Subject: small electric axis for our handling range

We make pneumatic cylinders and handling modules. Our gantry customers now want to stop a load anywhere along its path. Please design a small electric linear axis: a carriage running along a straight body, driven by a rotary motor that the customer adds. We plan 6,000 a year, all with 200 mm of stroke.

It carries 2.5 kg, lying flat, at 0.6 m/s, with 40 N of thrust. The carriage must bear 300 N vertically, 150 N sideways, 1.3 Nm in roll and 1.1 Nm in pitch or yaw, one at a time and counted about the middle of its guide, for 5,000 km. Our smallest servomotor gives 0.15 Nm and 5,000 rpm, and we want no gearbox. If the control fails, the loaded carriage may hit either end at full speed without damage.

The axis often rides on another one, so keep it under 750 g. Without its motor it may be 360 mm long, and 42 mm high up to the payload's face. It works in dry halls with dust and loose small parts: IP40.

It must take our existing accessories:
- Clamps for a body 32 mm square, with grooves 2.6 mm wide and 1.7 mm deep, 4.9 mm from the corners.
- Magnetic switches in side grooves 4.9 mm wide, 20.8 mm above the base.
- A motor adapter on a 25 mm pilot that stands 5 mm out, clocked by a 2.5 mm pin at radius 15.5 mm, 60 degrees above horizontal. Motors are 40 mm square, must not hang below the base, and weigh 0.6 kg with adapter, centred 60 mm out.
- A coupling with two claws, 15.5 mm across and 4 mm high, rooted 10 mm before the drive face.
- Payload plates with four M3 screws on 22.5 x 25 mm and two 2 mm dowels 22.5 mm apart.

We have machining, press, moulding and assembly shops, and regular suppliers for castings, forgings, extrusions, sintered parts, welding, grinding and coating.

---

## What the motor allows

The thrust is 40 N and the motor gives 0.15 Nm without a gearbox. A belt pulley could then have a radius of only 0.15 / 40 = 3.75 mm, before any friction. That is too tight for a belt, so a screw drives the carriage.

At 5,000 rpm, 0.6 m/s needs a lead of at least 7.2 mm. I take an 8 x 8 ball screw:

- Speed: 600 / 8 = 75 turns a second, or 4,500 rpm.
- Torque: 40 N x 8 mm / (2π x 0.9) = 0.057 Nm. With idle friction I expect about 0.10 Nm, to be tested.

The screw also runs back under load. An upright axis therefore needs a brake on its motor.

## Fitting guide and screw into 32 mm

The clamps fix the body at 32 mm square. A 40 mm motor that may not hang below the base puts the screw at least 20 mm up; I use exactly 20.

| Choice | Taken | Alternative | Why it loses |
|---|---|---|---|
| Drive | ball screw, lead 8 | lead 4 | needs 9,000 rpm |
| Guide | miniature ball rail | carriage sliding in the body | 300 N x 0.15 friction = 45 N, more than the thrust |
| Rail size | 9 mm, block 20 mm wide | 12 mm, 13 mm high with its block | its top, at 4.5 + 13 = 17.5 mm, would foul the screw, whose underside is at 16 mm |
| Rail's place | under the screw | beside it | block 20 + nut 18 = 38 mm |
| Nut's place | in front of the block | above the block | its top would lie at 14.5 + 18 = 32.5 mm, above the body |
| Seal | steel strip under a hooded carriage | bellows folding to a fifth | 50 mm folded at each end of 38 mm lands makes the axis about 367 mm long |

The nut in front costs length, but there is room: the axis is 350.5 mm long over far cap and claws.

## What the guide really carries

The long block has 2.14 kN dynamic and 3.88 kN static capacity, with 18 Nm in roll and 19 Nm in pitch. In roll, 18 / 3,880 gives an effective lever of 4.64 mm.

The hard case in roll is 116 N on one payload land, 11.25 mm off centre, which makes 1.3 Nm. The equivalent load is 116 + 1.3 / 0.00464 = 396 N, and the life 100 x (2,140 / 396)³, over 15,000 km. A load of 65 N on a land's corner adds 1.1 Nm of pitch to 0.73 Nm of roll, and still gives about 11,000 km. For yaw I have no rating yet: 1.1 Nm over 5,000 km needs about 7.4 Nm static, which the guide's supplier must confirm.

The payload's face lies 30 mm above the guide's middle. A lasting side force up there is therefore limited to 1.3 / 0.03 = 43 N. The full 150 N at that height is an equivalent 1,120 N: the block bears it, but for only about 700 km.

## Keeping a thin screw quiet

With the carriage at the drive end, 275 mm of screw lie between the nut's body and the far bearing. With that end free, the 6.7 mm core would whip at about 3,830 rpm (3.516 / (2πL²) x √(EI/ρA)), below running speed. Supported at both ends, even if only as on pivots, it stays clear up to some 7,500 rpm.

So a small 4 x 9 x 4 bearing carries the far end. It floats along its seat, because a double-row angular contact bearing of 5 x 14 x 7 at the drive end already fixes the screw lengthwise.

## The drive end: motor load and bearing clamp kept apart

The adapter's pilot is a separate collar, screwed into the drive cap. Its 25 mm flange covers the rims of the two upper cap screws by 0.4 mm, so it could not be cast on: those screws must go in first.

The fixed bearing lies inside the collar, clamped by its own ring nut. The motor's weight, 0.6 kg at 60 mm, or 0.35 Nm, goes through the flange. Tightened with 8 Nm, the flange carries an estimated 2 kN and opens only near 2 kN x 5 mm = 10 Nm.

The coupling hub is drawn against the bearing's inner ring by a centre screw, and closed on the 5 mm journal by an M2 cross screw.

## Alignment without adjustment

The rail lies against a milled flank, and the block against a milled shoulder in the carriage. The nut's pilot is bored from that same seat and shoulder, within 0.04 mm. Each cap sits on two dowels whose holes are reamed from the rail's seat. The price is that the pilot's position must be gauged on the carriages.

## Closing the slot

A stainless strip, 16 x 0.1 mm, covers the 11.4 mm slot and is held down by two magnetic strips. Inside the carriage it climbs 4 mm over two deflectors, and shoes in the cover lay it back. At the tightest bend, R55, its stress is 190,000 x 0.1 / (2 x 55) = 173 MPa. It is laid flat and clamped at both ends, not pulled.

## Hitting the end

The carriage and load bring 2.6 x 0.6² / 2 = 0.47 J, and the turning screw about 0.1 J. A TPU ring at each end starts to work 0.5 mm past the stroke. A ring 6 mm long and of 95 Shore A would save length, but at 560 to 780 N/mm it would push back with up to about 950 N.

The load's share of that is 2.5 kg of the 3.2 kg that 0.57 J stands for at 0.6 m/s, or about 750 N. At the lands' height, 18 mm above the screw, it would make about 14 Nm of pitch against 19 Nm static. But a real load's centre lies above the lands, and from 7 mm up the guide's rating would be exceeded.

The rings are therefore 20 mm long and of 80 Shore A. Their 92 mm² and an estimated 9 to 14 MPa give 41 to 64 N/mm at first, and more as they shorten: I expect 4 to 5 mm of squeeze and at most about 320 N. The load's share is then about 250 N, and the 19 Nm are reached 19 / 250 = 0.076 m above the screw, or 58 mm above the lands. The motor's inertia squeezes the rings further, and so does its push if it still drives, 0.15 x 2π x 0.9 / 0.008 = 106 N; for that the cover has 17 mm to the far cap's tab, and the guide block 14.5 mm to the rail's end.

For a load centred higher than that, the buffers are only a last resort: the machine's limit switches must brake the axis first, and they may not help once the control has failed. So this need stays open: our gantry customers must still say how high their loads are centred. Near 58 mm or above, the axis needs longer buffers, for which 9.5 mm of length are left, or a guide with a higher pitch rating. Before release, a full-speed hit at both ends, with a motor fitted and 2.5 kg centred as high as our gantry customers will carry it, must leave the guide unharmed.

## Pieces at 6,000 a year

| Piece | Material | Process and what it asks |
|---|---|---|
| Profile | aluminium 6063-T6 | extruded; one constant open section, only rail seat and ends milled |
| Drive cap, far cap | aluminium A380 | die-cast with draft; joint face, dowel holes and register or bearing seat cut in one setting |
| Carriage | aluminium A380 | die-cast, tapering from its middle to both ends; seats milled |
| Centring collar | aluminium 6061-T6 | turned; mating seats in one chucking |
| Coupling hub | aluminium 7075-T6 | turned, claws milled, slit sawn |
| Bearing retainer | steel 11SMnPb30 | turned, slotted |
| Carriage cover, 2 strip deflectors | acetal | moulded, with snap barbs |
| 2 buffers | TPU | moulded, with a snap spigot |
| Cover strip | stainless spring steel 301 | sheared from slit coil |

Screw and nut, rail and block, bearings, magnets, pins and screws are bought. Rail, block, screw and nut alone weigh 257 g, so I keep the castings in aluminium; zinc is about 2.4 times as heavy. The axis has no cables of its own; motor and switch leads belong to the machine.

## Assembly and service

1. Press in the dowels, bond the magnetic strips, and screw down the rail through the slot.
2. Join carriage, block, magnets, ball screw, far bearing and deflectors on the bench, then slide them in.
3. Fit the drive cap, then the collar with its bearing, retainer and buffer.
4. Fit the far cap with its buffer, then the hub.
5. Lay the strip, clamp one end, snap on the cover, smooth the strip and clamp the other end.

With the payload plate off, the strip can be changed by loosening four set screws and unsnapping the cover.

## Check against the brief

| Target | Verdict |
|---|---|
| Stroke 200 mm | met, with 0.5 mm more at each end |
| 0.6 m/s within 5,000 rpm | met, 4,500 rpm |
| 2.5 kg, 40 N within 0.15 Nm | about 0.10 Nm expected; idle friction to be tested |
| Guide loads for 5,000 km | met for the guide in all but yaw, about 11,000 km even with a load on a land's corner; yaw rating to be confirmed; wear of strip and bearings to be tested |
| Hit at either end | not shown yet: by the estimated 320 N, the guide's static pitch rating is used up with the load's centre 58 mm above the lands; missed above that, where it is exceeded; the loads' height to be asked, buffers and the motor's share to be tested |
| 360 mm long, 42 mm high | met, 350.5 and 38 mm |
| 750 g | met, about 700 g |
| IP40 | to be tested; the cover's sides run 0.8 mm above the body |
| Clamps, switches, motor, coupling, payload plate | met, at the given sizes |

One warning goes with the payload plate: its screws may go in 5 mm. The threads run through, and the body lies 6 mm below the lands.

design.py (build123d, millimetres) builds the pieces and their assembly, and ends with product, the parts list, where each made piece names the folder of its shop programs. Its other words: bodies: what moves as one, the first standing still; joins: how the copies of a body hold; joints: a tree, each at 0 in the pose drawn; flexible: thin and springy; stops: copies that meet at the end of a range; couples: gears, screws, belts and cables; order: each copy with the way it comes from, and how far; show: about six seconds of the product at work; stands: false if it is held, hung or bolted down; mounted: what a wall, door or bench holds; bends: pressed aside as the other moves; part_of: the larger machine; in_place: wound, tied or threaded where it sits; carries: the load of its use; yearly: how many are made in a year; spec: the ratings, loads, sizes and flows of such a product; tools: tool points with their payload; unit: two parts of one bought reducer or screw; tolerances: datums, sizes and fits that matter, by piece. Part 1 of 2:

FILE: design.py
"""Ball screw linear axis, size 32, lead 8, stroke 200. The axis runs along +y from the drive face; z is measured from the profile's underside."""
import math

from build123d import *


# ---- Main sizes
STROKE = 200
LEAD = 8  # right hand, two starts
SIZE = 32  # width and height of the profile
AXIS_Z = 20
PROFILE_L = STROKE + 121.5
DRIVE_CAP_T, FAR_CAP_T = 10.5, 4.5
TRAVELLED = 51  # the carriage's distance from the start of its stroke, at the drive end
OVERRUN = 0.5  # from each end of the stroke to its buffer
DRAFT, DIE_DRAFT, CORE_DRAFT, CAST_R = 1, 1.5, 2, 0.6

# ---- Profile
PROFILE_R = 1.2
ROOM_W, ROOM_FLOOR, ROOM_ROOF = 21, 5.3, 29.3
FOOT_ROOM = (23.2, 12.3, 18.9, 0.6)  # for the carriage's foot: width, bottom, top, radius
SLOT_W = 11.4
BED_W, BED_Z = 17.6, 31.7  # the recess in which the cover strip lies
MAGNET_STRIP_W, MAGNET_STRIP_T, MAGNET_GROOVE_W = 2, 1, 2.25
MAGNET_STRIP_X = (BED_W - MAGNET_GROOVE_W) / 2
GROOVE_W, GROOVE_DEEP, GROOVE_EDGE = 2.6, 1.7, 4.9  # for the mounting clamps
WAIST_Z, WAIST_H, WAIST_DEEP = 17.2, 16.4, 0.25
SWITCH_Z, SWITCH_W, SWITCH_FLOOR_W, SWITCH_DEEP = 20.8, 4.9, 6, 2.5  # for the switch brackets
MARK_X, MARK_W, MARK_DEEP = 4.45, 1.5, 0.3  # shallow grooves in the underside
PORT_X, PORT_LOW, PORT_HIGH = 12.5, 8.5, 28
PORTS = [(side * PORT_X, z) for z in (PORT_LOW, PORT_HIGH) for side in (-1, 1)]
PORT_D, PORT_OPEN, PORT_THREAD = 2.5, 70, 10
DOWEL_D, DOWEL_L, DOWEL_PROUD = 2, 8, 2.5  # ISO 8734; two in each end put the cap's bearing on the nut's line
DOWELS = [(side * 13.6, 15) for side in (-1, 1)]  # within 0.02 of the rail's seat and datum flank
DOWEL_GRIP, DOWEL_PLAY = 0.01, 0.02  # tight in the anodised profile, free in the caps
DOWEL_DRILL_D, DOWEL_SPARE, DOWEL_UNREAMED, DOWEL_LEAD = 1.85, 0.3, 0.55, 0.15  # every dowel hole is blind

# ---- Guide: miniature rail 9 with a long block; 2.14 kN for 100 km; 3.88 kN, 18 N m roll and 19 N m pitch static
RAIL_L, RAIL_W, RAIL_H, RAIL_WAIST = STROKE + 70, 9, 5.5, 7.4
RAIL_PITCH, RAIL_HOLE_D, RAIL_SINK_D, RAIL_SINK = 20, 3.5, 6, 3.5
RAIL_HOLES = RAIL_L // RAIL_PITCH + 1
RAIL_Z, RAIL_SEAT_W = 4.5, 9.1  # the rail lies against the seat's datum flank, at +x
BLOCK_W, BLOCK_L, BLOCK_STEEL_L, BLOCK_H, BLOCK_GAP = 20, 40, 29.9, 10, 2
BLOCK_HOLE_X, BLOCK_HOLE_Y = 7.5, 8
BLOCK_HOLES = [(side * BLOCK_HOLE_X, way * BLOCK_HOLE_Y) for side in (-1, 1) for way in (-1, 1)]
BLOCK_THREAD = 3
BLOCK_TOP = RAIL_Z + BLOCK_H
RAIL_SCREW_L, BLOCK_SCREW_L = 6, 6
M2_CLEAR, M2_HEAD_CLEAR, M3_CLEAR = 2.4, 4.2, 3.4

# ---- Caps
CAP_W, CAP_BOTTOM, CAP_TOP = 31.2, 0.5, 35.5
POCKET_W, POCKET_DEEP, POCKET_DRAFT = 6.2, 2.6, 4
CAP_HOLE_D, CAP_PLAY = 3.6, 0.35  # cast holes and tongue stay clear: the dowels alone place a cap
JOINT_H, JOINT_TOP = 0.2, 32.7  # the milled joint face stands on the cast one
JOINT_INSIDE = (22, 4.7, CAP_TOP, 1)  # it runs round this: width, bottom, top, radius
TAB_W, TAB_L, TAB_TOP = 18.8, 4.5, 36  # the strip's clamp, cast on each cap
TAB_PAD_L, TAB_PAD_R = 3.5, 22  # the tab runs out on the cap's top in an arc
TONGUE_W, TONGUE_Z = SLOT_W - 2 * CAP_PLAY, 23  # the anvil under the strip stands on the boss
SLIT_H, SLIT_DEEP, SLIT_SAW_D = 1.1, 1.5, 100
SET_SCREWS = [(x, TAB_L / 2) for x in (-4.5, 4.5)]
SET_SCREW_L = 4  # their points bear on the strip
DRIVE_BOSS_D, DRIVE_BOSS_L = 20.2, 3
FAR_BOSS_D, FAR_BOSS_L, FAR_SEAT_DEEP = 15.5, 8, 10
MOUTH_D, MOUTH_L, MOUTH_LIP, MOUTH_GROOVE_D = 11, 3, 1.2, 12.1  # seat of a buffer, whose barb catches behind the lip
CAP_THREAD_DEEP, CAP_CORE_DEEP = 7.5, 9.1
CAP_HOLLOW, CAP_HOLLOW_DEEP = (12.5, 2.6, 7.6, 1.8), 8  # cored out under the drive boss: width, bottom, top, radius
STOCK = 0.3  # left on a side of cast bores
LEAD_IN, THREAD_LEAD = 0.3, 0.7  # chamfers of seats and of fine threads
PIN_D, PIN_R, PIN_ANGLE = 2.5, 15.5, 60
PIN_L, PIN_PROUD = 10, 3
PIN_X, PIN_Z = PIN_R * math.cos(math.radians(PIN_ANGLE)), AXIS_Z + PIN_R * math.sin(math.radians(PIN_ANGLE))

# ---- Bearings: bore, outside, width, inner ring's outside
FIXED_BORE, FIXED_D, FIXED_W, FIXED_RING_D = 5, 14, 7, 7.8
FLOAT_BORE, FLOAT_D, FLOAT_W, FLOAT_RING_D = 4, 9, 4, 5.6
FIXED_Y = 0
FLOAT_GRIP = 0.005  # interference of the far journal, k5
CLIP_GROOVE_D, CLIP_GROOVE_W, CLIP_T = 3.8, 0.5, 0.4
CLIP_GAP = 0.2  # keeps the circlip's lugs off the outer ring

# ---- Bearing retainer: a ring nut that clamps the fixed bearing in the collar, and holds a buffer
RETAINER_D, RETAINER_PITCH, RETAINER_L, RETAINER_LEAD = 15, 0.75, 5, 0.5
RETAINER_NOSE_D, RETAINER_NOSE_L = 13.6, 1
RETAINER_SLOT_W, RETAINER_SLOT_DEEP = 2, 1.4

# ---- Centring collar: pilot of the motor adapter, and housing of the fixed bearing
COLLAR_D, COLLAR_BORE = 25, 17  # the size 32 motor adapter clamps on this pilot
COLLAR_PROUD, COLLAR_BORE_DEEP = 5, 3
COLLAR_SEAT_D, COLLAR_SEAT_H = 24.6, 0.5  # its flange is drawn down on this milled ring of the cap
COLLAR_L = COLLAR_PROUD + FIXED_Y + FIXED_W + RETAINER_L
COLLAR_THREAD_D, COLLAR_PITCH, COLLAR_THREAD_L = 20, 1, 4.5
COLLAR_NECK_D, COLLAR_NECK_L = 18.6, 2
COLLAR_THREAD_Z = COLLAR_PROUD - COLLAR_SEAT_H + COLLAR_NECK_L
REGISTER_D, REGISTER_PLAY = 18, 0.02  # its nose is centred in the cap's bore
COLLAR_TAPPED = RETAINER_L + 0.5  # thread of the retainer, with its relief
SPANNER_D, SPANNER_PCD, SPANNER_DEEP = 2, 20, 3

# ---- Coupling hub
HUB_D, HUB_PROUD, HUB_RECESS_D, HUB_SLIT = 15.5, 10, 5.8, 0.5
HUB_SINK_D, HUB_SINK_ANGLE = 6.2, 118
HUB_BODY_L, HUB_NOSE_D = 7.5, 7.4
HUB_L = HUB_PROUD + FIXED_Y
HUB_RECESS_DEEP, HUB_WEB, HUB_HOLE_D = 1.5, 1, 3.2
HUB_UNREAMED = 0.6  # the bore stays as drilled next to the web
CLAW_H, CLAW_R, CLAW_INNER_W, CLAW_OUTER_W = 4, 4.6, 4.1, 8.5
CLAW_CHAMFER, CLAW_CORNER_R, CLAW_ROOT_R = 0.5, 0.6, 0.38
CLAMP_X, CLAMP_BACK, CLAMP_SEAT = 4.6, 3.6, 2  # the cross screw

# ---- Ball screw and nut
SCREW_D, SCREW_ROOT_D, SCREW_TURNS = 8, 6.7, STROKE // LEAD + 12
SCREW_NECK_L, TAIL_L, SCREW_END_THREAD = 1, 5.5, 8
JOURNAL_GAP = 1  # the journal ends short of the hub's web, so that the centre screw clamps the bearing
JOURNAL_L = FIXED_W + HUB_L - HUB_RECESS_DEEP - HUB_WEB - JOURNAL_GAP
NUT_D, NUT_L = 18, 20  # the usual body of an 8 x 8 nut: 1.588 balls, and a 4 mm wall for their returns
NUT_THREAD_D, NUT_PITCH, NUT_NOSE_L = 14, 1, 7  # its mounting thread
NUT_PILOT_D, NUT_PILOT_L = 15, 2
NUT_HOOK_D, NUT_HOOK_DEEP = 2.5, 2  # for a hook spanner, between the returns

# ---- Carriage: y is measured from its middle
BODY_R, BODY_FRONT, BODY_BACK = 9.8, 27.5, 23.5  # the nut seats on its front; its back meets the far buffer
FOOT, FOOT_L = (22.2, 13.1, 18.4, 0.5), 30  # width, bottom, top, radius; its edge at +x is the guide block's datum shoulder
SEAT_FRONT, SEAT_R, SEAT_STOCK = BODY_FRONT - NUT_NOSE_L, 2.5, 0.8  # the milled seat of the guide block; its corner clears the block's return cap
PILOT_DEEP, CARRIAGE_THREAD, CARRIAGE_CORE = NUT_PILOT_L + 0.5, 9, 10.6
PASSAGE_W = 9  # the screw's passage, open toward the guide block
NECK_W, BRIDGE_W, BRIDGE_L, BRIDGE_Z = 10.2, 22.5, 30, 32.4
BRIDGE_TOP, BRIDGE_FALL = 34.5, 1.5  # it falls toward both ends, under the strip's wave
LAND_X, LAND_W, LAND_L, LAND_R, LAND_TOP = 11.25, 4.7, 38, 0.8, 38
LAND_INSIDE, LAND_OUTSIDE, LAND_Z, LAND_MILLED_Z, LAND_STOCK = 8.4, 13.8, 34.1, 35.9, 0.6  # a land as cast, under the cover
LAND_HOLES = [(side * LAND_X, y) for side in (-1, 1) for y in (-12.5, 12.5)]  # M3 through land and pad, for payload screws that go in 5 deep
LAND_DOWEL_DEEP = 3.5
RELIEF_Y, RELIEF_L, RELIEF_DEEP = 6, 7, 0.4
PAD_SPAN, PAD_L, PAD_TOP = 30.5, BRIDGE_L, 35.7
FLAG_Y, FLAG_Z, FLAG_THREAD, FLAG_DRILLED = 9, (BRIDGE_Z + PAD_TOP) / 2, 3, 4.2  # M1.6, for a switch flag
BLOCK_SCREW_Z, KEY_HOLE_D = BLOCK_TOP + 3.5, 2.7  # the key reaches the block's screws through the bridge
WINDOW_L, WINDOW_H, WINDOW_R = 9.4, 8.5, 1.7  # the screws themselves go in from the sides
MAGNET_D, MAGNET_T, MAGNET_FLOOR = 4, 2, 7.5
NUT_Y = -BODY_FRONT - NUT_L  # the nut's front face, which meets the near buffer
SOCKET_W, SOCKET_H, SOCKET_Z = 4.4, 3.2, 31.5  # mouth of the cored socket for a deflector's clip
CATCH_W, CATCH_L, CATCH_R = 7.2, 6, 1.25  # the window in which both clips catch

# ---- Cover strip, deflectors and carriage cover
STRIP_W, STRIP_T, STRIP_TUCK = 16, 0.1, 0.25  # rolled full hard
CREST_R, TROUGH_R, WAVE_ANGLE = 100, 55, 13  # the wave is one crest between two troughs
WAVE_RUN = (CREST_R + TROUGH_R) * math.sin(math.radians(WAVE_ANGLE))
WAVE_RISE = (CREST_R + TROUGH_R) * (1 - math.cos(math.radians(WAVE_ANGLE)))
DEFLECTOR_W, DEFLECTOR_L, DEFLECTOR_TIP_R = 15.4, 4.5, 0.6
DEFLECTOR_LEG_W, DEFLECTOR_LEG_T, DEFLECTOR_LEG_Z = 8, 1.5, 29.8
FORK_L, FORK_PLAY, FORK_GAP, FORK_ROOT, FORK_BARB = BRIDGE_L / 2 - 0.5, 0.15, 1.7, 3.5, 0.5  # its two-pronged clip
COVER_W, COVER_Z, COVER_TOP, WING_X = 29.6, 32.8, 37.5, 8.9  # the cover's two wings are flat on top
NOSE_W, NOSE_TOP, SLOPE_Y, SLOPE_DROP = 18.5, 37.4, 17, 0.7  # the hood between them falls toward its noses
COVER_L, COVER_WALL, COVER_ROOF, SHOULDER_Y, CORNER_Y = 60, 1, 1.2, 26.5, 24.5
CHEEK_Y = LAND_L / 2 + 1  # from here to the noses, the hood's side walls guide the strip's edges
SHOE_ANGLE, SHOE_L, SHOE_R = 10, 1.5, 0.4  # a shoe presses the strip down where its trough is this steep
COVER_PLAY, COVER_EDGE_R = 0.2, 0.3
LATCH_PLAY = 0.3  # how far each barb can go on past its catch
BARB_X, BARB_Y, BARB_L, BARB_TOP = 13.1, 16.3, 1.6, 34.35  # on the free ends of the side walls: about 30 N snaps the cover on

# ---- Buffers: 80 Shore A, long and soft to spare the guide; they stop the rated payload and the screw from full speed before nut or cover meets a cap
BUFFER_D, BUFFER_T, BUFFER_BORE = 15, 20, FLOAT_D + 0.4  # the floating bearing goes in through the far buffer
BUFFER_SPIGOT_L, BUFFER_GRIP, BUFFER_BARB = 2.5, 0.2, 0.4

# ---- Places along the axis
FAR_Y = DRIVE_CAP_T + PROFILE_L
RETAINER_Y = COLLAR_L - COLLAR_PROUD
HOME_Y = RETAINER_Y + BUFFER_T + OVERRUN - NUT_Y
CARRIAGE_Y = HOME_Y + TRAVELLED
NEAR_STOP, FAR_STOP = -TRAVELLED - OVERRUN, STROKE - TRAVELLED + OVERRUN
RAIL_Y = HOME_Y + STROKE / 2
RAIL_SCREW_YS = [RAIL_Y + (k - (RAIL_HOLES - 1) / 2) * RAIL_PITCH for k in range(RAIL_HOLES)]
SCREW_Y = FIXED_Y + FIXED_W
FLOAT_Y = FAR_Y - FAR_BOSS_L + MOUTH_L + 0.5
STRIP_FRONT, STRIP_BACK = DRIVE_CAP_T - STRIP_TUCK - CARRIAGE_Y, FAR_Y + STRIP_TUCK - CARRIAGE_Y

UP = (Align.CENTER, Align.CENTER, Align.MIN)
DOWN = (Align.CENTER, Align.CENTER, Align.MAX)


def across(y, z=0):
    """The plane across the axis at y; its normal points to the drive end."""
    return Plane((0, y, z), x_dir=(1, 0, 0), z_dir=(0, -1, 0))


def panel(width, bottom, top, radius, x=0):
    """A rounded rectangle between two heights."""
    with BuildSketch(mode=Mode.PRIVATE) as shape:
        with Locations((x, (bottom + top) / 2)):
            RectangleRounded(width, top - bottom, radius)
    return shape.sketch


def disc(d, x=0, z=0):
    with BuildSketch(mode=Mode.PRIVATE) as shape:
        with Locations((x, z)):
            Circle(d / 2)
    return shape.sketch


def drafted(outline, plane, reach, angle=DRAFT):
    """The outline extruded from the plane, narrowing as it goes; a negative angle widens it."""
    with BuildPart(mode=Mode.PRIVATE) as prism:
        with BuildSketch(plane):
            add(outline)
        way = plane.z_dir * math.copysign(1, reach)
        extrude(amount=abs(reach), dir=way)
        draft(prism.faces().filter_by(plane, reverse=True), Plane(plane.origin, z_dir=way), angle)
    return prism.part


def turned(outline):
    """A solid of revolution about z through points (radius, z)."""
    with BuildPart(mode=Mode.PRIVATE) as solid:
        with BuildSketch(Plane.XZ):
            with BuildLine():
                Polyline(outline, close=True)
            make_face()
        revolve(axis=Axis.Z)
    return solid.part


def dowel_hole(d, reamed):
    """A chamfered blind hole under z = 0, drilled a little deeper than it is reamed."""
    drill, drilled = DOWEL_DRILL_D / 2, reamed + DOWEL_UNREAMED
    return turned([(0, 0), (d / 2 + DOWEL_LEAD, 0), (d / 2, -DOWEL_LEAD), (d / 2, -reamed), (drill, -reamed), (drill, -drilled), (0, -drilled)])


# ================================================================ frame
def profile_section():
    """The section as it leaves the extrusion die."""
    half, wall = SIZE / 2, SIZE / 2 - WAIST_DEEP
    with BuildSketch(mode=Mode.PRIVATE) as section:
        add(panel(SIZE, 0, SIZE, PROFILE_R))
        with Locations((0, (ROOM_FLOOR + ROOM_ROOF) / 2)):
            Rectangle(ROOM_W, ROOM_ROOF - ROOM_FLOOR, mode=Mode.SUBTRACT)
        fillet(section.vertices(Select.LAST).group_by(Axis.Y)[-1], 3)
        fillet(section.vertices().filter_by_position(Axis.Y, ROOM_FLOOR - 0.01, ROOM_FLOOR + 0.01), 1)
        add(panel(*FOOT_ROOM), mode=Mode.SUBTRACT)
        with Locations((0, SIZE)):
            Rectangle(SLOT_W, SIZE, mode=Mode.SUBTRACT)
            Rectangle(BED_W, 2 * (SIZE - BED_Z), mode=Mode.SUBTRACT)
        with Locations((MAGNET_STRIP_X, BED_Z)):
            Rectangle(MAGNET_GROOVE_W, 2 * MAGNET_STRIP_T, mode=Mode.SUBTRACT)
        with Locations((half - GROOVE_EDGE, 0), (half - GROOVE_EDGE, SIZE), Location((half, GROOVE_EDGE), 90)):
            RectangleRounded(GROOVE_W, 2 * GROOVE_DEEP, 0.9, mode=Mode.SUBTRACT)
        with Locations(Location((half, WAIST_Z), 90)):
            Trapezoid(WAIST_H, WAIST_DEEP, 30, align=(Align.CENTER, Align.MIN), mode=Mode.SUBTRACT)
        flank = math.degrees(math.atan2(SWITCH_DEEP, (SWITCH_FLOOR_W - SWITCH_W) / 2))
        with Locations(Location((wall - SWITCH_DEEP, SWITCH_Z), -90)):
            Trapezoid(SWITCH_FLOOR_W, SWITCH_DEEP + 1, flank, align=(Align.CENTER, Align.MIN), mode=Mode.SUBTRACT)
        fillet(section.vertices(Select.LAST), 0.4)
        with Locations((MARK_X, 0)):
            Trapezoid(MARK_W, MARK_DEEP, 40, align=(Align.CENTER, Align.MIN), mode=Mode.SUBTRACT)
        for height, aim in ((PORT_LOW, 180), (PORT_HIGH, 205)):  # screw ports, open to the inside
            with Locations(Location((PORT_X, height), aim)):
                Circle(PORT_D / 2, mode=Mode.SUBTRACT)
                spread = 5 * math.tan(math.radians(PORT_OPEN / 2))
                Polygon((0, 0), (5, -spread), (5, spread), align=None, mode=Mode.SUBTRACT)
        mouths = [(half - GROOVE_EDGE + way * GROOVE_W / 2, z) for way in (-1, 1) for z in (0, SIZE)]
        mouths += [(half, GROOVE_EDGE + way * GROOVE_W / 2) for way in (-1, 1)] + [(SLOT_W / 2, ROOM_ROOF)]
        mouths += [(ROOM_W / 2, z) for z in FOOT_ROOM[1:3]]
        fillet([section.vertices().sort_by_distance(corner)[0] for corner in mouths], 0.3)
        split(bisect_by=Plane.YZ)
        mirror(about=Plane.YZ)
    return section.sketch


def make_profile():
    with BuildPart() as profile:
        with BuildSketch(across(0)):
            add(profile_section())
        extrude(amount=-PROFILE_L)
        with Locations(((RAIL_W - RAIL_SEAT_W) / 2, PROFILE_L / 2, RAIL_Z)):  # milled seat of the rail
            Box(RAIL_SEAT_W, PROFILE_L, RAIL_H, align=UP, mode=Mode.SUBTRACT)
        with Locations([(0, y - DRIVE_CAP_T, 0) for y in RAIL_SCREW_YS]):  # M3
            Hole(1.5, ROOM_FLOOR)
        with Locations(across(0), across(PROFILE_L)), Locations(PORTS):  # M3
            Hole(1.5, PORT_THREAD)
        with Locations(across(0), across(PROFILE_L).rotated((0, 0, 180))), Locations(DOWELS):
            add(dowel_hole(DOWEL_D - DOWEL_GRIP, DOWEL_L - DOWEL_PROUD + DOWEL_SPARE), mode=Mode.SUBTRACT)
    return profile.part


def cap_blank(thickness, boss_d, boss_l):
    """What both cap castings share. The joint face is milled to y = 0; boss, tab and tongue point to +y, into the profile."""
    back, tab = across(-JOINT_H), panel(TAB_W, SIZE + 0.4, TAB_TOP, 0.3)
    with BuildSketch(mode=Mode.PRIVATE) as face:
        with Locations((0, CAP_BOTTOM)):
            Rectangle(CAP_W, CAP_TOP - CAP_BOTTOM, align=(Align.CENTER, Align.MIN))
        fillet(face.vertices().group_by(Axis.Y)[-1], 1.3)
        fillet(face.vertices().group_by(Axis.Y)[0], 0.7)
    with BuildSketch(mode=Mode.PRIVATE) as joint:
        add(face.sketch)
        Rectangle(SIZE, 2 * JOINT_TOP, mode=Mode.INTERSECT)
        add(panel(*JOINT_INSIDE), mode=Mode.SUBTRACT)
    with BuildPart(mode=Mode.PRIVATE) as pad:
        add(drafted(tab, back, TAB_PAD_L + 0.6, DIE_DRAFT))
        with Locations((0, TAB_PAD_R - TAB_PAD_L, TAB_TOP - 1)):
            Cone(TAB_PAD_R + 1, TAB_PAD_R - 1, 2, align=UP, mode=Mode.INTERSECT)
    with BuildPart(mode=Mode.PRIVATE) as cap:
        add(drafted(face.sketch, back, thickness - JOINT_H, DIE_DRAFT))
        fillet(cap.faces().sort_by(Axis.Y)[0].edges(), 0.2)
        add(drafted(disc(boss_d, 0, AXIS_Z), back, -boss_l - JOINT_H, DIE_DRAFT))
        fillet(cap.edges(Select.LAST).sort_by(Axis.Y)[0], CAST_R)
        add(drafted(joint.sketch, back, -STOCK - JOINT_H, POCKET_DRAFT))
        add(pad.part)
        add(drafted(tab, back, -TAB_L - JOINT_H, DIE_DRAFT))
        add(drafted(panel(TONGUE_W, TONGUE_Z, CAP_TOP, 0.8), back, -TAB_L - JOINT_H, DIE_DRAFT))
        for port in PORTS:
            add(drafted(disc(CAP_HOLE_D, *port), across(POCKET_DEEP - thickness), -thickness, -DIE_DRAFT), mode=Mode.SUBTRACT)
    return cap.part


def screw_pockets():
    """Pockets for the heads of a cap's screws, open to the sides."""
    with BuildSketch(mode=Mode.PRIVATE) as pockets:
        with Locations([(x + math.copysign(POCKET_W / 2, x), z) for x, z in PORTS]):
            SlotCenterToCenter(POCKET_W, POCKET_W)
    return pockets.sketch


def cap_bore_cores():
    """The two steps of the core for the collar's thread and register."""
    steps = (-COLLAR_SEAT_H - STOCK, CAP_CORE_DEEP - STOCK, DRIVE_CAP_T + TAB_L)
    return [drafted(disc(d - 2 * STOCK), across(start - DRIVE_CAP_T, AXIS_Z), start - end, CORE_DRAFT)
            for d, start, end in zip((COLLAR_THREAD_D - COLLAR_PITCH, REGISTER_D), steps, steps[1:])]


def drive_cap_casting():
    with BuildSketch(mode=Mode.PRIVATE) as recess:
        add(screw_pockets())
        for side in (-1, 1):  # the upper pockets run on under the collar
            SlotCenterPoint((side * PORT_X * 0.75, AXIS_Z + (PORT_HIGH - AXIS_Z) * 0.75), (side * PORT_X, PORT_HIGH), POCKET_W)
    with BuildPart(mode=Mode.PRIVATE) as cap:
        add(cap_blank(DRIVE_CAP_T, DRIVE_BOSS_D, DRIVE_BOSS_L))
        add(drafted(disc(COLLAR_SEAT_D), across(-DRIVE_CAP_T, AXIS_Z), COLLAR_SEAT_H + STOCK, POCKET_DRAFT))
        for pocket in recess.faces():
            add(drafted(pocket, across(POCKET_DEEP - DRIVE_CAP_T), POCKET_DEEP + 1, -POCKET_DRAFT), mode=Mode.SUBTRACT)
        add(cap_bore_cores(), mode=Mode.SUBTRACT)
        add(drafted(panel(*CAP_HOLLOW), across(STOCK), CAP_HOLLOW_DEEP + STOCK, POCKET_DRAFT), mode=Mode.SUBTRACT)
        fillet(cap.edges(Select.LAST).group_by(Axis.Y)[0], CAST_R)
    return cap.part


def joint_cuts():
    """What the mill takes from a cap's joint face, and the two dowel holes in it."""
    with BuildPart(mode=Mode.PRIVATE) as cut:
        with BuildSketch(across(0)):
            Rectangle(SIZE, 2 * JOINT_TOP)
            add(panel(*JOINT_INSIDE), mode=Mode.SUBTRACT)
        extrude(amount=-2 * STOCK)
        with Locations(across(0).rotated((0, 0, 180))), Locations(DOWELS):
            add(dowel_hole(DOWEL_D + DOWEL_PLAY, DOWEL_PROUD + DOWEL_SPARE))
    return cut.part


def strip_slit():
    """What the slitting saw and the M3 tap take from a cap's tab."""
    with BuildPart(mode=Mode.PRIVATE) as cut:
        with Locations((0, SLIT_SAW_D / 2 - SLIT_DEEP, BED_Z)):
            Cylinder(SLIT_SAW_D / 2, SLIT_H, align=UP)
        with Locations([(x, y, BED_Z) for x, y in SET_SCREWS]):
            Cylinder(1.5, TAB_TOP - BED_Z, align=UP)
        with Locations([(x, y, TAB_TOP) for x, y in SET_SCREWS]):
            Cone(1.5, 1.7, 0.2, align=DOWN)
    return cut.part


def make_drive_cap():
    with BuildPart() as cap:
        add(drive_cap_casting())
        add(joint_cuts(), mode=Mode.SUBTRACT)
        split(bisect_by=across(-DRIVE_CAP_T - COLLAR_SEAT_H), keep=Keep.BOTTOM)
        with Locations(across(-DRIVE_CAP_T, AXIS_Z)):  # thread and register of the collar
            Hole(COLLAR_THREAD_D / 2, CAP_THREAD_DEEP)
            Hole((COLLAR_THREAD_D - COLLAR_PITCH) / 2, CAP_CORE_DEEP)
            Hole(REGISTER_D / 2)
        with Locations(across(CAP_CORE_DEEP - DRIVE_CAP_T, AXIS_Z)):
            Cone(REGISTER_D / 2, REGISTER_D / 2 + LEAD_IN, LEAD_IN, align=DOWN, mode=Mode.SUBTRACT)
        with Locations(across(-DRIVE_CAP_T)), Locations((PIN_X, PIN_Z)):
            Hole(PIN_D / 2, PIN_L - PIN_PROUD)
        add(strip_slit(), mode=Mode.SUBTRACT)
    return cap.part


def far_cap_casting():
    with BuildPart(mode=Mode.PRIVATE) as cap:
        add(cap_blank(FAR_CAP_T, FAR_BOSS_D, FAR_BOSS_L))
        for pocket in screw_pockets().faces():
            add(drafted(pocket, across(POCKET_DEEP - FAR_CAP_T), POCKET_DEEP + 0.2, -POCKET_DRAFT), mode=Mode.SUBTRACT)
        for d, deep in ((MOUTH_D, MOUTH_L), (FLOAT_D, FAR_SEAT_DEEP)):
            add(drafted(disc(d - 2 * STOCK), across(FAR_BOSS_L, AXIS_Z), deep - STOCK, CORE_DRAFT), mode=Mode.SUBTRACT)
    return cap.part


def make_far_cap():
    with BuildPart() as cap:
        add(far_cap_casting())
        add(joint_cuts(), mode=Mode.SUBTRACT)
        for d, start, end in ((MOUTH_D, 0, MOUTH_L), (FLOAT_D, MOUTH_L, FAR_SEAT_DEEP)):  # seats of buffer and bearing
            with Locations(across(FAR_BOSS_L - start, AXIS_Z)):
                Cylinder(d / 2, end - start, align=UP, mode=Mode.SUBTRACT)
                Cone(d / 2 + LEAD_IN, d / 2, LEAD_IN, align=UP, mode=Mode.SUBTRACT)
        with Locations(across(FAR_BOSS_L - MOUTH_LIP, AXIS_Z)):
            Cylinder(MOUTH_GROOVE_D / 2, MOUTH_L - MOUTH_LIP, align=UP, mode=Mode.SUBTRACT)
        add(strip_slit(), mode=Mode.SUBTRACT)
    return cap.part


def make_centring_collar():
    """Its face lies on z = 0. The flange seats on the drive cap, the nose centres it there; the fixed bearing goes in from the nose."""
    back, shoulder = COLLAR_PROUD - COLLAR_SEAT_H, COLLAR_PROUD + FIXED_Y
    start, end = COLLAR_THREAD_Z, COLLAR_THREAD_Z + COLLAR_THREAD_L
    rim, thread, neck, nose = COLLAR_D / 2, COLLAR_THREAD_D / 2, COLLAR_NECK_D / 2, (REGISTER_D - REGISTER_PLAY) / 2
    with BuildPart() as collar:
        add(turned([(COLLAR_BORE / 2, 0), (rim - LEAD_IN, 0), (rim, -LEAD_IN), (rim, -back), (neck, -back), (neck, -start),
                    (thread, -start), (thread, THREAD_LEAD - end), (thread - THREAD_LEAD, -end), (nose, -end), (nose, LEAD_IN - COLLAR_L),
                    (nose - LEAD_IN, -COLLAR_L), (MOUTH_D / 2, -COLLAR_L), (MOUTH_D / 2, -COLLAR_BORE_DEEP), (COLLAR_BORE / 2, -COLLAR_BORE_DEEP)]))
        with Locations((0, 0, -COLLAR_L)):  # seat of the bearing and thread of its retainer
            Hole(FIXED_D / 2, COLLAR_L - shoulder)
            Hole(RETAINER_D / 2, COLLAR_TAPPED)
        with Locations((0, 0, COLLAR_TAPPED - COLLAR_L)):
            Cone((RETAINER_D - RETAINER_PITCH) / 2, FIXED_D / 2, LEAD_IN, align=UP, mode=Mode.SUBTRACT)
        with PolarLocations(SPANNER_PCD / 2, 4):
            Hole(SPANNER_D / 2, SPANNER_DEEP)
    return collar.part


def make_bearing_retainer():
    """A threaded ring; its slotted face lies on z = 0, its nose bears on the bearing's outer ring."""
    with BuildPart() as ring:
        Cylinder(RETAINER_D / 2, RETAINER_L - RETAINER_NOSE_L, align=DOWN)
        chamfer(ring.edges().filter_by(GeomType.CIRCLE), RETAINER_LEAD)
        Cylinder(RETAINER_NOSE_D / 2, RETAINER_L, align=DOWN)
        Hole(MOUTH_D / 2)
        with Locations((0, 0, -MOUTH_LIP)):
            Cylinder(MOUTH_GROOVE_D / 2, MOUTH_L - MOUTH_LIP, align=DOWN, mode=Mode.SUBTRACT)
        Box(RETAINER_D, RETAINER_SLOT_W, RETAINER_SLOT_DEEP, align=DOWN, mode=Mode.SUBTRACT)
    return ring.part


def make_buffer():
    """The cushion stands on z = 0, the barbed spigot points down."""
    neck, barb, catch = (MOUTH_D + BUFFER_GRIP) / 2, MOUTH_D / 2 + BUFFER_BARB, MOUTH_LIP + LATCH_PLAY
    with BuildPart() as buffer:
        add(drafted(disc(BUFFER_D), Plane.XY, BUFFER_T, DRAFT))
        fillet(buffer.edges().sort_by(Axis.Z)[-1], 0.2)
        add(turned([(0, 0), (neck, 0), (neck, -catch), (barb, -catch), (barb, -catch - 0.2), (neck - LEAD_IN, -BUFFER_SPIGOT_L), (0, -BUFFER_SPIGOT_L)]))
        add(drafted(disc(BUFFER_BORE), Plane.XY.offset(-BUFFER_SPIGOT_L), BUFFER_SPIGOT_L + BUFFER_T, -DRAFT), mode=Mode.SUBTRACT)
    return buffer.part


def make_cover_strip():
    """A flat band, drawn as the carriage lifts it; y = 0 is the middle of the wave, z = 0 its bed."""
    def face_line(lift):
        trough, crest = TROUGH_R + STRIP_T / 2 - lift, CREST_R - STRIP_T / 2 + lift
        with BuildLine(mode=Mode.PRIVATE) as line:
            edge = Line((STRIP_FRONT, lift), (-WAVE_RUN, lift))
            edge = JernArc(edge @ 1, edge % 1, trough, WAVE_ANGLE)
            edge = JernArc(edge @ 1, edge % 1, crest, -2 * WAVE_ANGLE)
            edge = JernArc(edge @ 1, edge % 1, trough, WAVE_ANGLE)
            Line(edge @ 1, (STRIP_BACK, lift))
        return line.edges()

    under, over = face_line(0), face_line(STRIP_T)
    with BuildPart() as strip:
        with BuildSketch(Plane.YZ):
            with BuildLine():
                add(under + over)
                for end in (STRIP_FRONT, STRIP_BACK):
                    Line((end, 0), (end, STRIP_T))
            make_face()
        extrude(amount=STRIP_W / 2, both=True)
    return strip.part


# ================================================================ coupling
def claw_outline():
    """The claw at +y with its hollow flanks, run on past the hub's rim."""
    inner, outer = (Vector(w / 2, math.sqrt(r * r - w * w / 4)) for w, r in ((CLAW_INNER_W, CLAW_R), (CLAW_OUTER_W, HUB_D / 2)))
    beyond = outer + (outer - inner).normalized().rotate(Axis.Z, -12) * 2
    inner_left, outer_left, beyond_left = ((-point.X, point.Y) for point in (inner, outer, beyond))
    with BuildSketch(mode=Mode.PRIVATE) as claw:
        with BuildLine():
            ThreePointArc(inner_left, (0, CLAW_R), inner)
            ThreePointArc(inner, outer, beyond)
            ThreePointArc(beyond, (0, beyond.length), beyond_left)
            ThreePointArc(beyond_left, outer_left, inner_left)
        make_face()
        fillet(claw.vertices(), CLAW_CORNER_R)
    return claw.sketch


def make_coupling_hub():
    """Its face lies on z = 0, the claws point up; they take the four-lobed spider of the motor's hub."""
    rim, nose, bore, web = HUB_D / 2, HUB_NOSE_D / 2, FIXED_BORE / 2, HUB_RECESS_DEEP + HUB_WEB
    with BuildPart() as hub:
        Cylinder(rim + 4, HUB_L + 1, align=DOWN)
        with BuildSketch(), PolarLocations(0, 2):
            add(claw_outline())
        extrude(amount=CLAW_H)
        chamfer(hub.edges().group_by(Axis.Z)[-1], CLAW_CHAMFER)
        fillet(hub.faces().filter_by(Plane.XY).sort_by(Axis.Z)[1].inner_wires().edges(), CLAW_ROOT_R)
        add(turned([(HUB_RECESS_D / 2, CLAW_H + CLAW_CHAMFER), (rim - 2 * CLAW_CHAMFER, CLAW_H + CLAW_CHAMFER), (rim, CLAW_H - CLAW_CHAMFER),
                    (rim, LEAD_IN - HUB_BODY_L), (rim - LEAD_IN, -HUB_BODY_L), (nose, -HUB_BODY_L), (nose, -HUB_L),
                    (bore + LEAD_IN, -HUB_L), (bore, LEAD_IN - HUB_L), (bore, -web - HUB_UNREAMED), (bore - 0.1, -web - HUB_UNREAMED), (bore - 0.1, -web),
                    (HUB_HOLE_D / 2, -web), (HUB_HOLE_D / 2, -HUB_RECESS_DEEP), (HUB_RECESS_D / 2, -HUB_RECESS_DEEP)]), mode=Mode.INTERSECT)
        Cone(0, HUB_SINK_D / 2, HUB_SINK_D / 2 / math.tan(math.radians(HUB_SINK_ANGLE / 2)), align=DOWN, mode=Mode.SUBTRACT)
        Box(HUB_D, HUB_SLIT, HUB_L, align=(Align.MIN, Align.CENTER, Align.MAX), mode=Mode.SUBTRACT)
        with Locations(Plane((CLAMP_X, CLAMP_SEAT, -CLAMP_BACK), z_dir=(0, 1, 0))):  # M2 across the slit
            Cylinder(M2_HEAD_CLEAR / 2, rim, align=UP, mode=Mode.SUBTRACT)
            Cylinder(M2_CLEAR / 2, CLAMP_SEAT, align=DOWN, mode=Mode.SUBTRACT)
            Hole(1)
    return hub.part


# ================================================================ carriage
def socket_mouth(play=0):
    return panel(SOCKET_W - 2 * play, SOCKET_Z - SOCKET_H / 2 + play, SOCKET_Z + SOCKET_H / 2 - play, 0.75 - play)


def screw_passage():
    """The core that comes from the carriage's back and ends behind the nut's seat."""
    with BuildSketch(mode=Mode.PRIVATE) as arch:
        SlotCenterPoint((0, BLOCK_TOP), (0, AXIS_Z), PASSAGE_W)
    return drafted(arch.sketch, across(STOCK - SEAT_FRONT), -SEAT_FRONT - BODY_BACK, -DRAFT)


def carriage_casting():
    """Parted at y = 0: every feature tapers from there toward both ends."""
    with BuildSketch(mode=Mode.PRIVATE) as body:
        with BuildLine():
            Polyline((-BODY_R, AXIS_Z), (-BODY_R, BLOCK_TOP - SEAT_STOCK), (BODY_R, BLOCK_TOP - SEAT_STOCK), (BODY_R, AXIS_Z))
            CenterArc((0, AXIS_Z), BODY_R, 0, 180)
        make_face()
        fillet(body.vertices().group_by(Axis.Y)[0], 2.5)
    with BuildSketch(mode=Mode.PRIVATE) as barrel:  # the front has a full wall all round the nut's nose
        add([body.sketch, disc(2 * BODY_R, 0, AXIS_Z)])
    with BuildSketch(mode=Mode.PRIVATE) as tee:  # the neck rises through the slot; the bridge spreads under the lifted strip
        add(panel(NECK_W, AXIS_Z, BRIDGE_TOP - 0.5, 0.5))
        add(panel(BRIDGE_W, BRIDGE_Z, BRIDGE_TOP + 1, 0.3))
        fillet(tee.vertices().sort_by_distance((0, BRIDGE_Z, 0))[:2], CAST_R)
    features = [(panel(*FOOT), FOOT_L)]
    land_w, pad_w = LAND_OUTSIDE - LAND_INSIDE, PAD_SPAN / 2 - LAND_INSIDE
    for side in (-1, 1):
        features.append((panel(land_w, LAND_Z, LAND_TOP + LAND_STOCK, 0.4, side * (LAND_INSIDE + land_w / 2)), LAND_L + 2 * STOCK))
        features.append((panel(pad_w, BRIDGE_Z, PAD_TOP, 0.4, side * (LAND_INSIDE + pad_w / 2)), PAD_L))
    front = BODY_FRONT + STOCK
    with BuildPart(mode=Mode.PRIVATE) as casting:
        add([drafted(tee.sketch, across(0), way * BRIDGE_L / 2) for way in (-1, 1)])
        for way in (-1, 1):
            split(bisect_by=Plane.XY.offset(BRIDGE_TOP).rotated((way * BRIDGE_FALL, 0, 0)), keep=Keep.BOTTOM)
        add([drafted(barrel.sketch, across(0), front), drafted(body.sketch, across(0), -BODY_BACK)])
        for outline, length in features:
            add([drafted(outline, across(0), way * length / 2) for way in (-1, 1)])
        add(screw_passage(), mode=Mode.SUBTRACT)
        add(drafted(disc(NUT_THREAD_D - NUT_PITCH - 2 * STOCK), across(-front, AXIS_Z), -NUT_NOSE_L - 2 * STOCK, CORE_DRAFT), mode=Mode.SUBTRACT)
        for way in (-1, 1):  # cores through the neck
            add(drafted(socket_mouth(), across(way * BRIDGE_L / 2), way * BRIDGE_L / 2, DIE_DRAFT), mode=Mode.SUBTRACT)
    return casting.part


def make_carriage():
    with BuildPart() as carriage:
        add(carriage_casting())
        split(bisect_by=Plane.XY.offset(LAND_TOP), keep=Keep.BOTTOM)
        split(bisect_by=across(-BODY_FRONT), keep=Keep.BOTTOM)
        with BuildSketch(Plane.XY.offset(BLOCK_TOP)):  # seat of the guide block, with the shoulder for its datum side
            add(panel(SIZE, -SEAT_FRONT, BLOCK_L, SEAT_R, (BLOCK_W - SIZE) / 2))
        extrude(amount=-BLOCK_H, mode=Mode.SUBTRACT)
        with BuildSketch(Plane.XY.offset(LAND_MILLED_Z)):  # flanks and ends of the lands
            Rectangle(SIZE, COVER_L)
            with GridLocations(2 * LAND_X, 0, 2, 1):
                RectangleRounded(LAND_W, LAND_L, LAND_R, mode=Mode.SUBTRACT)
        extrude(amount=LAND_TOP - LAND_MILLED_Z, mode=Mode.SUBTRACT)
        with Locations((0, 0, LAND_TOP)):
            with Locations(LAND_HOLES):
                CounterSinkHole(1.5, 1.7, LAND_TOP - BRIDGE_Z, 90)
            with GridLocations(2 * LAND_X, 0, 2, 1):
                add(dowel_hole(DOWEL_D, LAND_DOWEL_DEEP), mode=Mode.SUBTRACT)
            with Locations((LAND_X, RELIEF_Y), (-LAND_X, -RELIEF_Y)):
                Box(LAND_W + 1, RELIEF_L, RELIEF_DEEP, align=DOWN, mode=Mode.SUBTRACT)
        with BuildSketch(Plane.YZ):  # windows for the screws of the guide block
            add([panel(WINDOW_L, BLOCK_SCREW_Z, BLOCK_SCREW_Z + WINDOW_H, WINDOW_R, way * BLOCK_HOLE_Y) for way in (-1, 1)])
        extrude(amount=SIZE / 2, both=True, mode=Mode.SUBTRACT)
        with Locations((0, 0, BLOCK_SCREW_Z)), Locations(BLOCK_HOLES):
            Cylinder(M3_CLEAR / 2, BLOCK_SCREW_L, align=DOWN, mode=Mode.SUBTRACT)
            Cylinder(KEY_HOLE_D / 2, LAND_TOP - BLOCK_SCREW_Z, align=UP, mode=Mode.SUBTRACT)
        with Locations(across(-BODY_FRONT, AXIS_Z)):  # pilot and thread for the nut's nose
            Cone(NUT_PILOT_D / 2, NUT_PILOT_D / 2 + LEAD_IN, LEAD_IN, align=DOWN, mode=Mode.SUBTRACT)
            Hole(NUT_PILOT_D / 2, PILOT_DEEP)
            Hole(NUT_THREAD_D / 2, CARRIAGE_THREAD)
            Hole((NUT_THREAD_D - NUT_PITCH) / 2, CARRIAGE_CORE)
        with BuildSketch(Plane.XY.offset(SOCKET_Z - SOCKET_H / 2)):
            RectangleRounded(CATCH_W, CATCH_L, CATCH_R)
        extrude(amount=LAND_TOP - SOCKET_Z, mode=Mode.SUBTRACT)
        for side in (-1, 1):
            with Locations(Plane((side * MAGNET_FLOOR, 0, SWITCH_Z), z_dir=(side, 0, 0))):
                Cylinder(MAGNET_D / 2 + 0.05, 2 * MAGNET_T, align=UP, mode=Mode.SUBTRACT)
            with Locations([Plane((side * PAD_SPAN / 2, y, FLAG_Z), z_dir=(side, 0, 0)) for y in (-FLAG_Y, FLAG_Y)]):
                Hole(0.8, FLAG_THREAD)
                Hole(0.625, FLAG_DRILLED)
    return carriage.part


def make_strip_deflector():
    """A ramp under the strip. Its back lies on y = 0, against the carriage's bridge; its clip points to -y."""
    underside = Plane.XY.offset(BRIDGE_Z)
    catch = (BRIDGE_L - CATCH_L) / 2 + LATCH_PLAY
    wall = SOCKET_W / 2 - catch * math.tan(math.radians(DIE_DRAFT))
    with BuildPart() as deflector:
        add(drafted(panel(DEFLECTOR_W, 0, DEFLECTOR_L, 0.8), underside, WAVE_RISE))
        with Locations((0, -BRIDGE_L / 2, BED_Z + WAVE_RISE - CREST_R + STRIP_T / 2)):
            Cylinder(CREST_R - STRIP_T / 2, SIZE, rotation=(0, 90, 0), mode=Mode.INTERSECT)
        fillet(deflector.faces().sort_by(Axis.Z)[-1].edges(), DEFLECTOR_TIP_R)
        with BuildSketch(underside):
            add(panel(DEFLECTOR_LEG_W, 0, DEFLECTOR_LEG_T, 0.4))
        extrude(amount=DEFLECTOR_LEG_Z - BRIDGE_Z)
        add(drafted(socket_mouth(FORK_PLAY), across(0.2), FORK_L + 0.2, DIE_DRAFT))
        with BuildSketch(underside):
            Polygon((0, -catch), (0, -FORK_L), (wall - 0.3, -FORK_L), (wall + FORK_BARB, -catch - 0.5), (wall + FORK_BARB, -catch), align=None)
            mirror(about=Plane.YZ)
        extrude(amount=2 * (SOCKET_Z - BRIDGE_Z))
        with BuildSketch(underside):
            add(panel(FORK_GAP, -FORK_L - FORK_GAP, -FORK_ROOT, 0.8))
        extrude(amount=SOCKET_H, both=True, mode=Mode.SUBTRACT)
    return deflector.part


def cover_body(wall=0, roof=0):
    """The outside of the carriage cover, or with a wall and a roof the room inside it."""
    rim, side, end, top = Plane.XY.offset(COVER_Z), COVER_W / 2 - wall, COVER_L / 2 - wall, NOSE_TOP - roof
    with BuildPart(mode=Mode.PRIVATE) as hood:
        add(drafted(panel(NOSE_W - 2 * wall, -end, end, 0.5), rim, top - COVER_Z + 1))
        with BuildSketch(Plane.YZ) as flank:
            ridge = end - (0.3 if wall else 0.6)  # where the slope rounds over into the nose
            brow = [(ridge + 1.6, COVER_Z), (ridge + 1.6, top - SLOPE_DROP - 1.6), (ridge, top - SLOPE_DROP), (SLOPE_Y, top)]
            Polygon(brow + [(-y, z) for y, z in reversed(brow)], align=None)
            fillet(flank.vertices().group_by(Axis.Y)[-2], 1.2)
            fillet(flank.vertices().group_by(Axis.Y)[-1], CREST_R)
        extrude(amount=SIZE, both=True, mode=Mode.INTERSECT)
        walls = [face for face in hood.faces() if abs(face.normal_at().Z) < 0.1]
        fillet([face.edges().sort_by(Axis.Z)[k] for face in walls for k in range(3, len(face.edges()))], COVER_EDGE_R)
    with BuildSketch(mode=Mode.PRIVATE) as plan:
        inner = NOSE_W / 2 if wall else WING_X
        Polygon((inner, wall - SHOULDER_Y), (side, wall - CORNER_Y), (side, CORNER_Y - wall), (inner, SHOULDER_Y - wall), align=None)
        fillet(plan.vertices(), 0.5)
    with BuildPart(mode=Mode.PRIVATE) as body:
        add(drafted(plan.sketch, rim, COVER_TOP - roof - COVER_Z))
        fillet(body.faces().sort_by(Axis.Z)[-1].edges(), COVER_EDGE_R)
        mirror(about=Plane.YZ)
        add(hood.part)
        if wall:  # the hood's side walls are left out over the bridge
            add(drafted(panel(2 * LAND_X, -CHEEK_Y, CHEEK_Y, 0.5), rim, COVER_TOP - roof - COVER_Z))
    return body.part


def cover_windows():
    """The lands stand through these."""
    reach = LAND_L / 2 + 1.5 * COVER_PLAY
    return [drafted(panel(LAND_W + 2 * COVER_PLAY, -reach, reach, 0.3, side * LAND_X), Plane.XY.offset(BARB_TOP), LAND_TOP - BARB_TOP, -DRAFT) for side in (-1, 1)]


def cover_notches():
    """The side pads stand through these."""
    reach = PAD_L / 2 + 2 * COVER_PLAY
    return drafted(panel(SIZE + 2, -reach, reach, 0.5), Plane.XY.offset(COVER_Z), PAD_TOP + LATCH_PLAY - COVER_Z, CORE_DRAFT)


def make_carriage_cover():
    inner, roof = COVER_W / 2 - COVER_WALL, NOSE_TOP - COVER_ROOF
    sole = Vector(WAVE_RUN, BED_Z + TROUGH_R + STRIP_T / 2) + Vector(0, STRIP_T / 2 - TROUGH_R).rotate(Axis.Z, -SHOE_ANGLE)
    heel, toe = (sole + Vector(way * SHOE_L / 2, 0).rotate(Axis.Z, -SHOE_ANGLE) for way in (-1, 1))
    lean = (roof - sole.Y) * math.tan(math.radians(DRAFT))
    with BuildPart() as cover:
        add(cover_body())
        add(cover_body(COVER_WALL, COVER_ROOF), mode=Mode.SUBTRACT)
        add(cover_windows(), mode=Mode.SUBTRACT)
        add(cover_notches(), mode=Mode.SUBTRACT)
        with BuildSketch(Plane.YZ) as shoes:  # they lay the strip back in its bed
            Polygon(heel, toe, (toe.X + lean, roof), (heel.X - lean, roof), align=None)
            fillet(shoes.vertices().sort_by(Axis.Y)[:2], SHOE_R)
            mirror(about=Plane.YZ)
        extrude(amount=(NOSE_W - COVER_WALL) / 2, both=True)
        with BuildSketch(across(-BARB_Y), across(BARB_Y)):  # barbs; the strip's spring on the shoes holds them up against the lands
            Polygon((inner, COVER_Z), (inner + 0.3, COVER_Z), (inner + 0.3, BARB_TOP), (BARB_X, BARB_TOP), (BARB_X, BARB_TOP - 0.15), align=None)
            mirror(about=Plane.YZ)
        extrude(amount=BARB_L / 2, both=True)
    return cover.part


# ================================================================ bought parts
def make_ball_screw():
    """The shoulder for the fixed bearing lies on z = 0, the thread above it."""
    span = FLOAT_Y - SCREW_Y
    with BuildSketch() as section:  # twisted, its two flats become the two ball tracks
        Circle(SCREW_D / 2)
        Rectangle(SCREW_ROOT_D, 2 * SCREW_D, mode=Mode.INTERSECT)
    turn = Solid.extrude_linear_with_rotation(section.face(), (0, 0, 0), (0, 0, LEAD), 360)
    drive, tail, neck = FIXED_BORE / 2, (FLOAT_BORE + FLOAT_GRIP) / 2, SCREW_ROOT_D / 2 - 0.1
    groove, end, run_out = span + FLOAT_W + CLIP_GAP, span + TAIL_L, SCREW_NECK_L + SCREW_TURNS * LEAD
    with BuildPart() as screw:
        with Locations([(0, 0, SCREW_NECK_L + k * LEAD) for k in range(SCREW_TURNS)]):
            add(turn)
        add(turned([(0, SCREW_NECK_L), (neck, SCREW_NECK_L), (neck, 0), (drive, 0), (drive, LEAD_IN - JOURNAL_L), (drive - LEAD_IN, -JOURNAL_L),
                    (1.5, -JOURNAL_L), (1.5, SCREW_END_THREAD - JOURNAL_L), (0, SCREW_END_THREAD - JOURNAL_L)]))
        add(turned([(0, run_out), (tail + 0.6, run_out), (tail + 0.6, span), (tail, span), (tail, groove), (CLIP_GROOVE_D / 2, groove),
                    (CLIP_GROOVE_D / 2, groove + CLIP_GROOVE_W), (tail, groove + CLIP_GROOVE_W), (tail, end - LEAD_IN), (tail - LEAD_IN, end), (0, end)]))
    return screw.part


def make_ball_nut():
    """Its free end lies on z = 0; pilot and mounting thread point up."""
    with BuildPart() as nut:
        Cylinder(NUT_D / 2, NUT_L, align=UP)
        chamfer(nut.edges().filter_by(GeomType.CIRCLE), LEAD_IN)
        Cylinder(NUT_PILOT_D / 2 - 0.005, NUT_L + NUT_PILOT_L, align=UP)  # g6
        Cylinder(NUT_THREAD_D / 2, NUT_L + NUT_NOSE_L, align=UP)
        chamfer(nut.edges().sort_by(Axis.Z)[-1], THREAD_LEAD)
        Hole(SCREW_D / 2 + 0.2)
        with Locations([Plane((side * NUT_D / 2, 0, NUT_L / 2), z_dir=(side, 0, 0)) for side in (-1, 1)]):
            Hole(NUT_HOOK_D / 2, NUT_HOOK_DEEP)
        with BuildSketch(*[Plane((0, side * (NUT_D / 2 - 0.5), NUT_L / 2), x_dir=(0, 0, 1), z_dir=(0, side, 0)) for side in (-1, 1)]):
            SlotOverall(NUT_L - 3, 4)  # the ball returns, one for each start, lie sunk in the wall
        extrude(amount=1, mode=Mode.SUBTRACT)
    return nut.part

def rail_section(play=0):
    w, n, h = RAIL_W / 2 + play, RAIL_WAIST / 2 + play, RAIL_H
    with BuildSketch(mode=Mode.PRIVATE) as section:
        Polygon((0, 0), (w, 0), (w, 0.45 * h), (n, 0.58 * h), (n, 0.68 * h), (w, 0.8 * h), (w, 0.95 * h + play), (w - 0.05 * h, h + play), (0, h + play), align=None)
        mirror(about=Plane.YZ)
    return section.sketch


def make_guide_rail():
    with BuildPart() as rail:
        with BuildSketch(across(0)):
            add(rail_section())
        extrude(amount=RAIL_L / 2, both=True)
        with Locations((0, 0, RAIL_H)), GridLocations(0, RAIL_PITCH, 1, RAIL_HOLES):
            CounterBoreHole(RAIL_HOLE_D / 2, RAIL_SINK_D / 2, RAIL_SINK)
    return rail.part


def make_guide_block():
    with BuildPart() as block:
        with Locations((0, 0, BLOCK_GAP)):
            Box(BLOCK_W, BLOCK_STEEL_L, BLOCK_H - BLOCK_GAP, align=UP)
            chamfer(block.edges().filter_by(Axis.Y).group_by(Axis.Z)[-1], 0.2)
            Box(BLOCK_W - 0.6, BLOCK_L, BLOCK_H - BLOCK_GAP - 0.4, align=UP)  # return caps and wipers
        with BuildSketch(across(0)):
            add(rail_section(0.15))
        extrude(amount=BLOCK_L, both=True, mode=Mode.SUBTRACT)
        with Locations((0, 0, BLOCK_H)), Locations(BLOCK_HOLES):
            Hole(1.5, BLOCK_THREAD)
    return block.part


def make_inner_ring(bore, ring_d, width):
    with BuildPart() as ring:
        Cylinder(ring_d / 2, width, align=UP)
        Hole(bore / 2)
    return ring.part


def make_outer_ring(ring_d, outside, width):
    """With the balls and both seals, which lie a little below the ring's faces."""
    with BuildPart() as ring:
        Cylinder(outside / 2, width, align=UP)
        chamfer(ring.edges().filter_by(GeomType.CIRCLE), 0.2)
        Hole(ring_d / 2 + 0.05)
        with Locations((0, 0, 0), (0, 0, width)):
            Hole(0.42 * outside, 0.2)
    return ring.part


def make_circlip():
    inner = CLIP_GROOVE_D / 2
    with BuildPart() as ring:
        with BuildSketch():
            with Locations((0, 0.2)):
                Circle(inner + 0.7)
            with Locations((0, -0.6 * inner)):
                Rectangle(4.2, 4, align=(Align.CENTER, Align.MAX))
            Circle(inner + 2.2, mode=Mode.INTERSECT)
            Circle(inner, mode=Mode.SUBTRACT)
            Rectangle(0.8, 6, align=(Align.CENTER, Align.MAX), mode=Mode.SUBTRACT)
            with Locations((-1.25, -2.85), (1.25, -2.85)):
                Circle(0.5, mode=Mode.SUBTRACT)
        extrude(amount=CLIP_T)
    return ring.part


def make_spring_pin():
    with BuildPart() as pin:
        Cylinder(PIN_D / 2, PIN_L, align=DOWN)
        chamfer(pin.edges().filter_by(GeomType.CIRCLE), 0.25)
        Hole(PIN_D / 2 - 0.5)
        Box(PIN_D, 0.3, PIN_L, align=(Align.MAX, Align.CENTER, Align.MAX), mode=Mode.SUBTRACT)
    return pin.part


def make_dowel_pin():
    with BuildPart() as pin:
        Cylinder(DOWEL_D / 2, DOWEL_L, align=UP)
        chamfer(pin.edges().filter_by(GeomType.CIRCLE), 0.2)
    return pin.part


def make_star_screw(length):
    """ISO 14580 M3, recess T10."""
    with BuildPart() as recess:
        with BuildSketch(Plane.XY.offset(0.8)):
            Circle(1.4)
            with PolarLocations(1.5, 6):
                Circle(0.56, mode=Mode.SUBTRACT)
        extrude(amount=1.6)
        with Locations((0, 0, 0.8)):
            Cone(0.1, 3.3, 1.6, align=UP, mode=Mode.INTERSECT)
    with BuildPart() as screw:
        Cylinder(2.75, 2.4, align=UP)
        fillet(screw.edges().sort_by(Axis.Z)[-1], 0.35)
        Cylinder(1.5, length, align=DOWN)
        chamfer(screw.edges().sort_by(Axis.Z)[0], 0.35)
        add(recess.part, mode=Mode.SUBTRACT)
    return screw.part


def make_socket_screw(d, length):
    """ISO 4762, M2 or M3."""
    head, key = {2: (3.8, 1.5), 3: (5.5, 2.5)}[d]
    with BuildPart() as screw:
        Cylinder(head / 2, d, align=UP)
        Cylinder(d / 2, length, align=DOWN)
        ends = screw.edges().filter_by(GeomType.CIRCLE).sort_by(Axis.Z)
        chamfer([ends[0], ends[-1]], 0.1 * d)
        with BuildSketch(Plane.XY.offset(d)):
            RegularPolygon(key / 2, 6, major_radius=False)
        extrude(amount=-0.55 * d, mode=Mode.SUBTRACT)
    return screw.part


def make_button_screw(length):
    """ISO 7380 M3."""
    with BuildPart() as screw:
        with BuildSketch(Plane.XZ):
            with BuildLine():
                Polyline((1.15, 1.65), (0, 1.65), (0, -length), (1.15, -length), (1.5, 0.35 - length), (1.5, 0), (2.85, 0), (2.85, 0.25))
                RadiusArc((2.85, 0.25), (1.15, 1.65), -3.6)
            make_face()
        revolve(axis=Axis.Z)
        with BuildSketch(Plane.XY.offset(1.65)):
            RegularPolygon(1, 6, major_radius=False)
        extrude(amount=-1.1, mode=Mode.SUBTRACT)
    return screw.part


def make_set_screw():
    """ISO 4026 M3, flat point."""
    with BuildPart() as screw:
        Cylinder(1.5, SET_SCREW_L, align=DOWN)
        chamfer(screw.edges().sort_by(Axis.Z)[0], 0.36)
        with BuildSketch():
            RegularPolygon(0.75, 6, major_radius=False)
        extrude(amount=-1.2, mode=Mode.SUBTRACT)
    return screw.part


def make_magnetic_strip():
    with BuildPart() as strip:
        Box(MAGNET_STRIP_W, PROFILE_L - 0.5, MAGNET_STRIP_T, align=DOWN)
    return strip.part


def make_sensing_magnet():
    with BuildPart() as magnet:
        Cylinder(MAGNET_D / 2, MAGNET_T, align=UP)
        chamfer(magnet.edges().filter_by(GeomType.CIRCLE), 0.2)
    return magnet.part


if __name__ == "__main__":
    FORE, AFT = (90, 0, 0), (-90, 0, 0)  # a piece's z points to the drive end, or to the far end
    drive_end, far_end = Location((0, DRIVE_CAP_T, 0)), Location((0, FAR_Y, 0), (0, 0, 180))
    slide = Location((0, CARRIAGE_Y, 0))
    buffer, deflector = make_buffer(), make_strip_deflector()
    magnetic_strip, magnet, set_screw = make_magnetic_strip(), make_sensing_magnet(), make_set_screw()
    drive_screw, far_screw, dowel = make_star_screw(16), make_star_screw(10), make_dowel_pin()
    rail_screw, block_screw = make_socket_screw(3, RAIL_SCREW_L), make_button_screw(BLOCK_SCREW_L)
    assembly = Compound(children=[
        drive_end * make_profile(),  # Profile-1
        drive_end * make_drive_cap(),  # Drive cap-1
        far_end * make_far_cap(),  # Far cap-1
        *[end * Location((x, -DOWEL_PROUD, z), AFT) * dowel for end in (drive_end, far_end) for x, z in DOWELS],  # Dowel pin
        Location((0, -COLLAR_PROUD, AXIS_Z), FORE) * make_centring_collar(),  # Centring collar-1
        Location((0, RETAINER_Y, AXIS_Z), AFT) * make_bearing_retainer(),  # Bearing retainer-1
        Location((PIN_X, -PIN_PROUD, PIN_Z), FORE) * make_spring_pin(),  # Spring pin-1
        *[Location((x, POCKET_DEEP, z), FORE) * drive_screw for x, z in PORTS],  # Drive cap screw
        *[Location((x, FAR_Y + FAR_CAP_T - POCKET_DEEP, z), AFT) * far_screw for x, z in PORTS],  # Far cap screw
        Location((0, RETAINER_Y, AXIS_Z), AFT) * buffer,  # Buffer-1
        Location((0, FAR_Y - FAR_BOSS_L, AXIS_Z), FORE) * buffer,  # Buffer-2
        *[Location((side * MAGNET_STRIP_X, DRIVE_CAP_T + PROFILE_L / 2, BED_Z)) * magnetic_strip for side in (-1, 1)],  # Magnetic strip
        Location((0, CARRIAGE_Y, BED_Z)) * make_cover_strip(),  # Cover strip-1
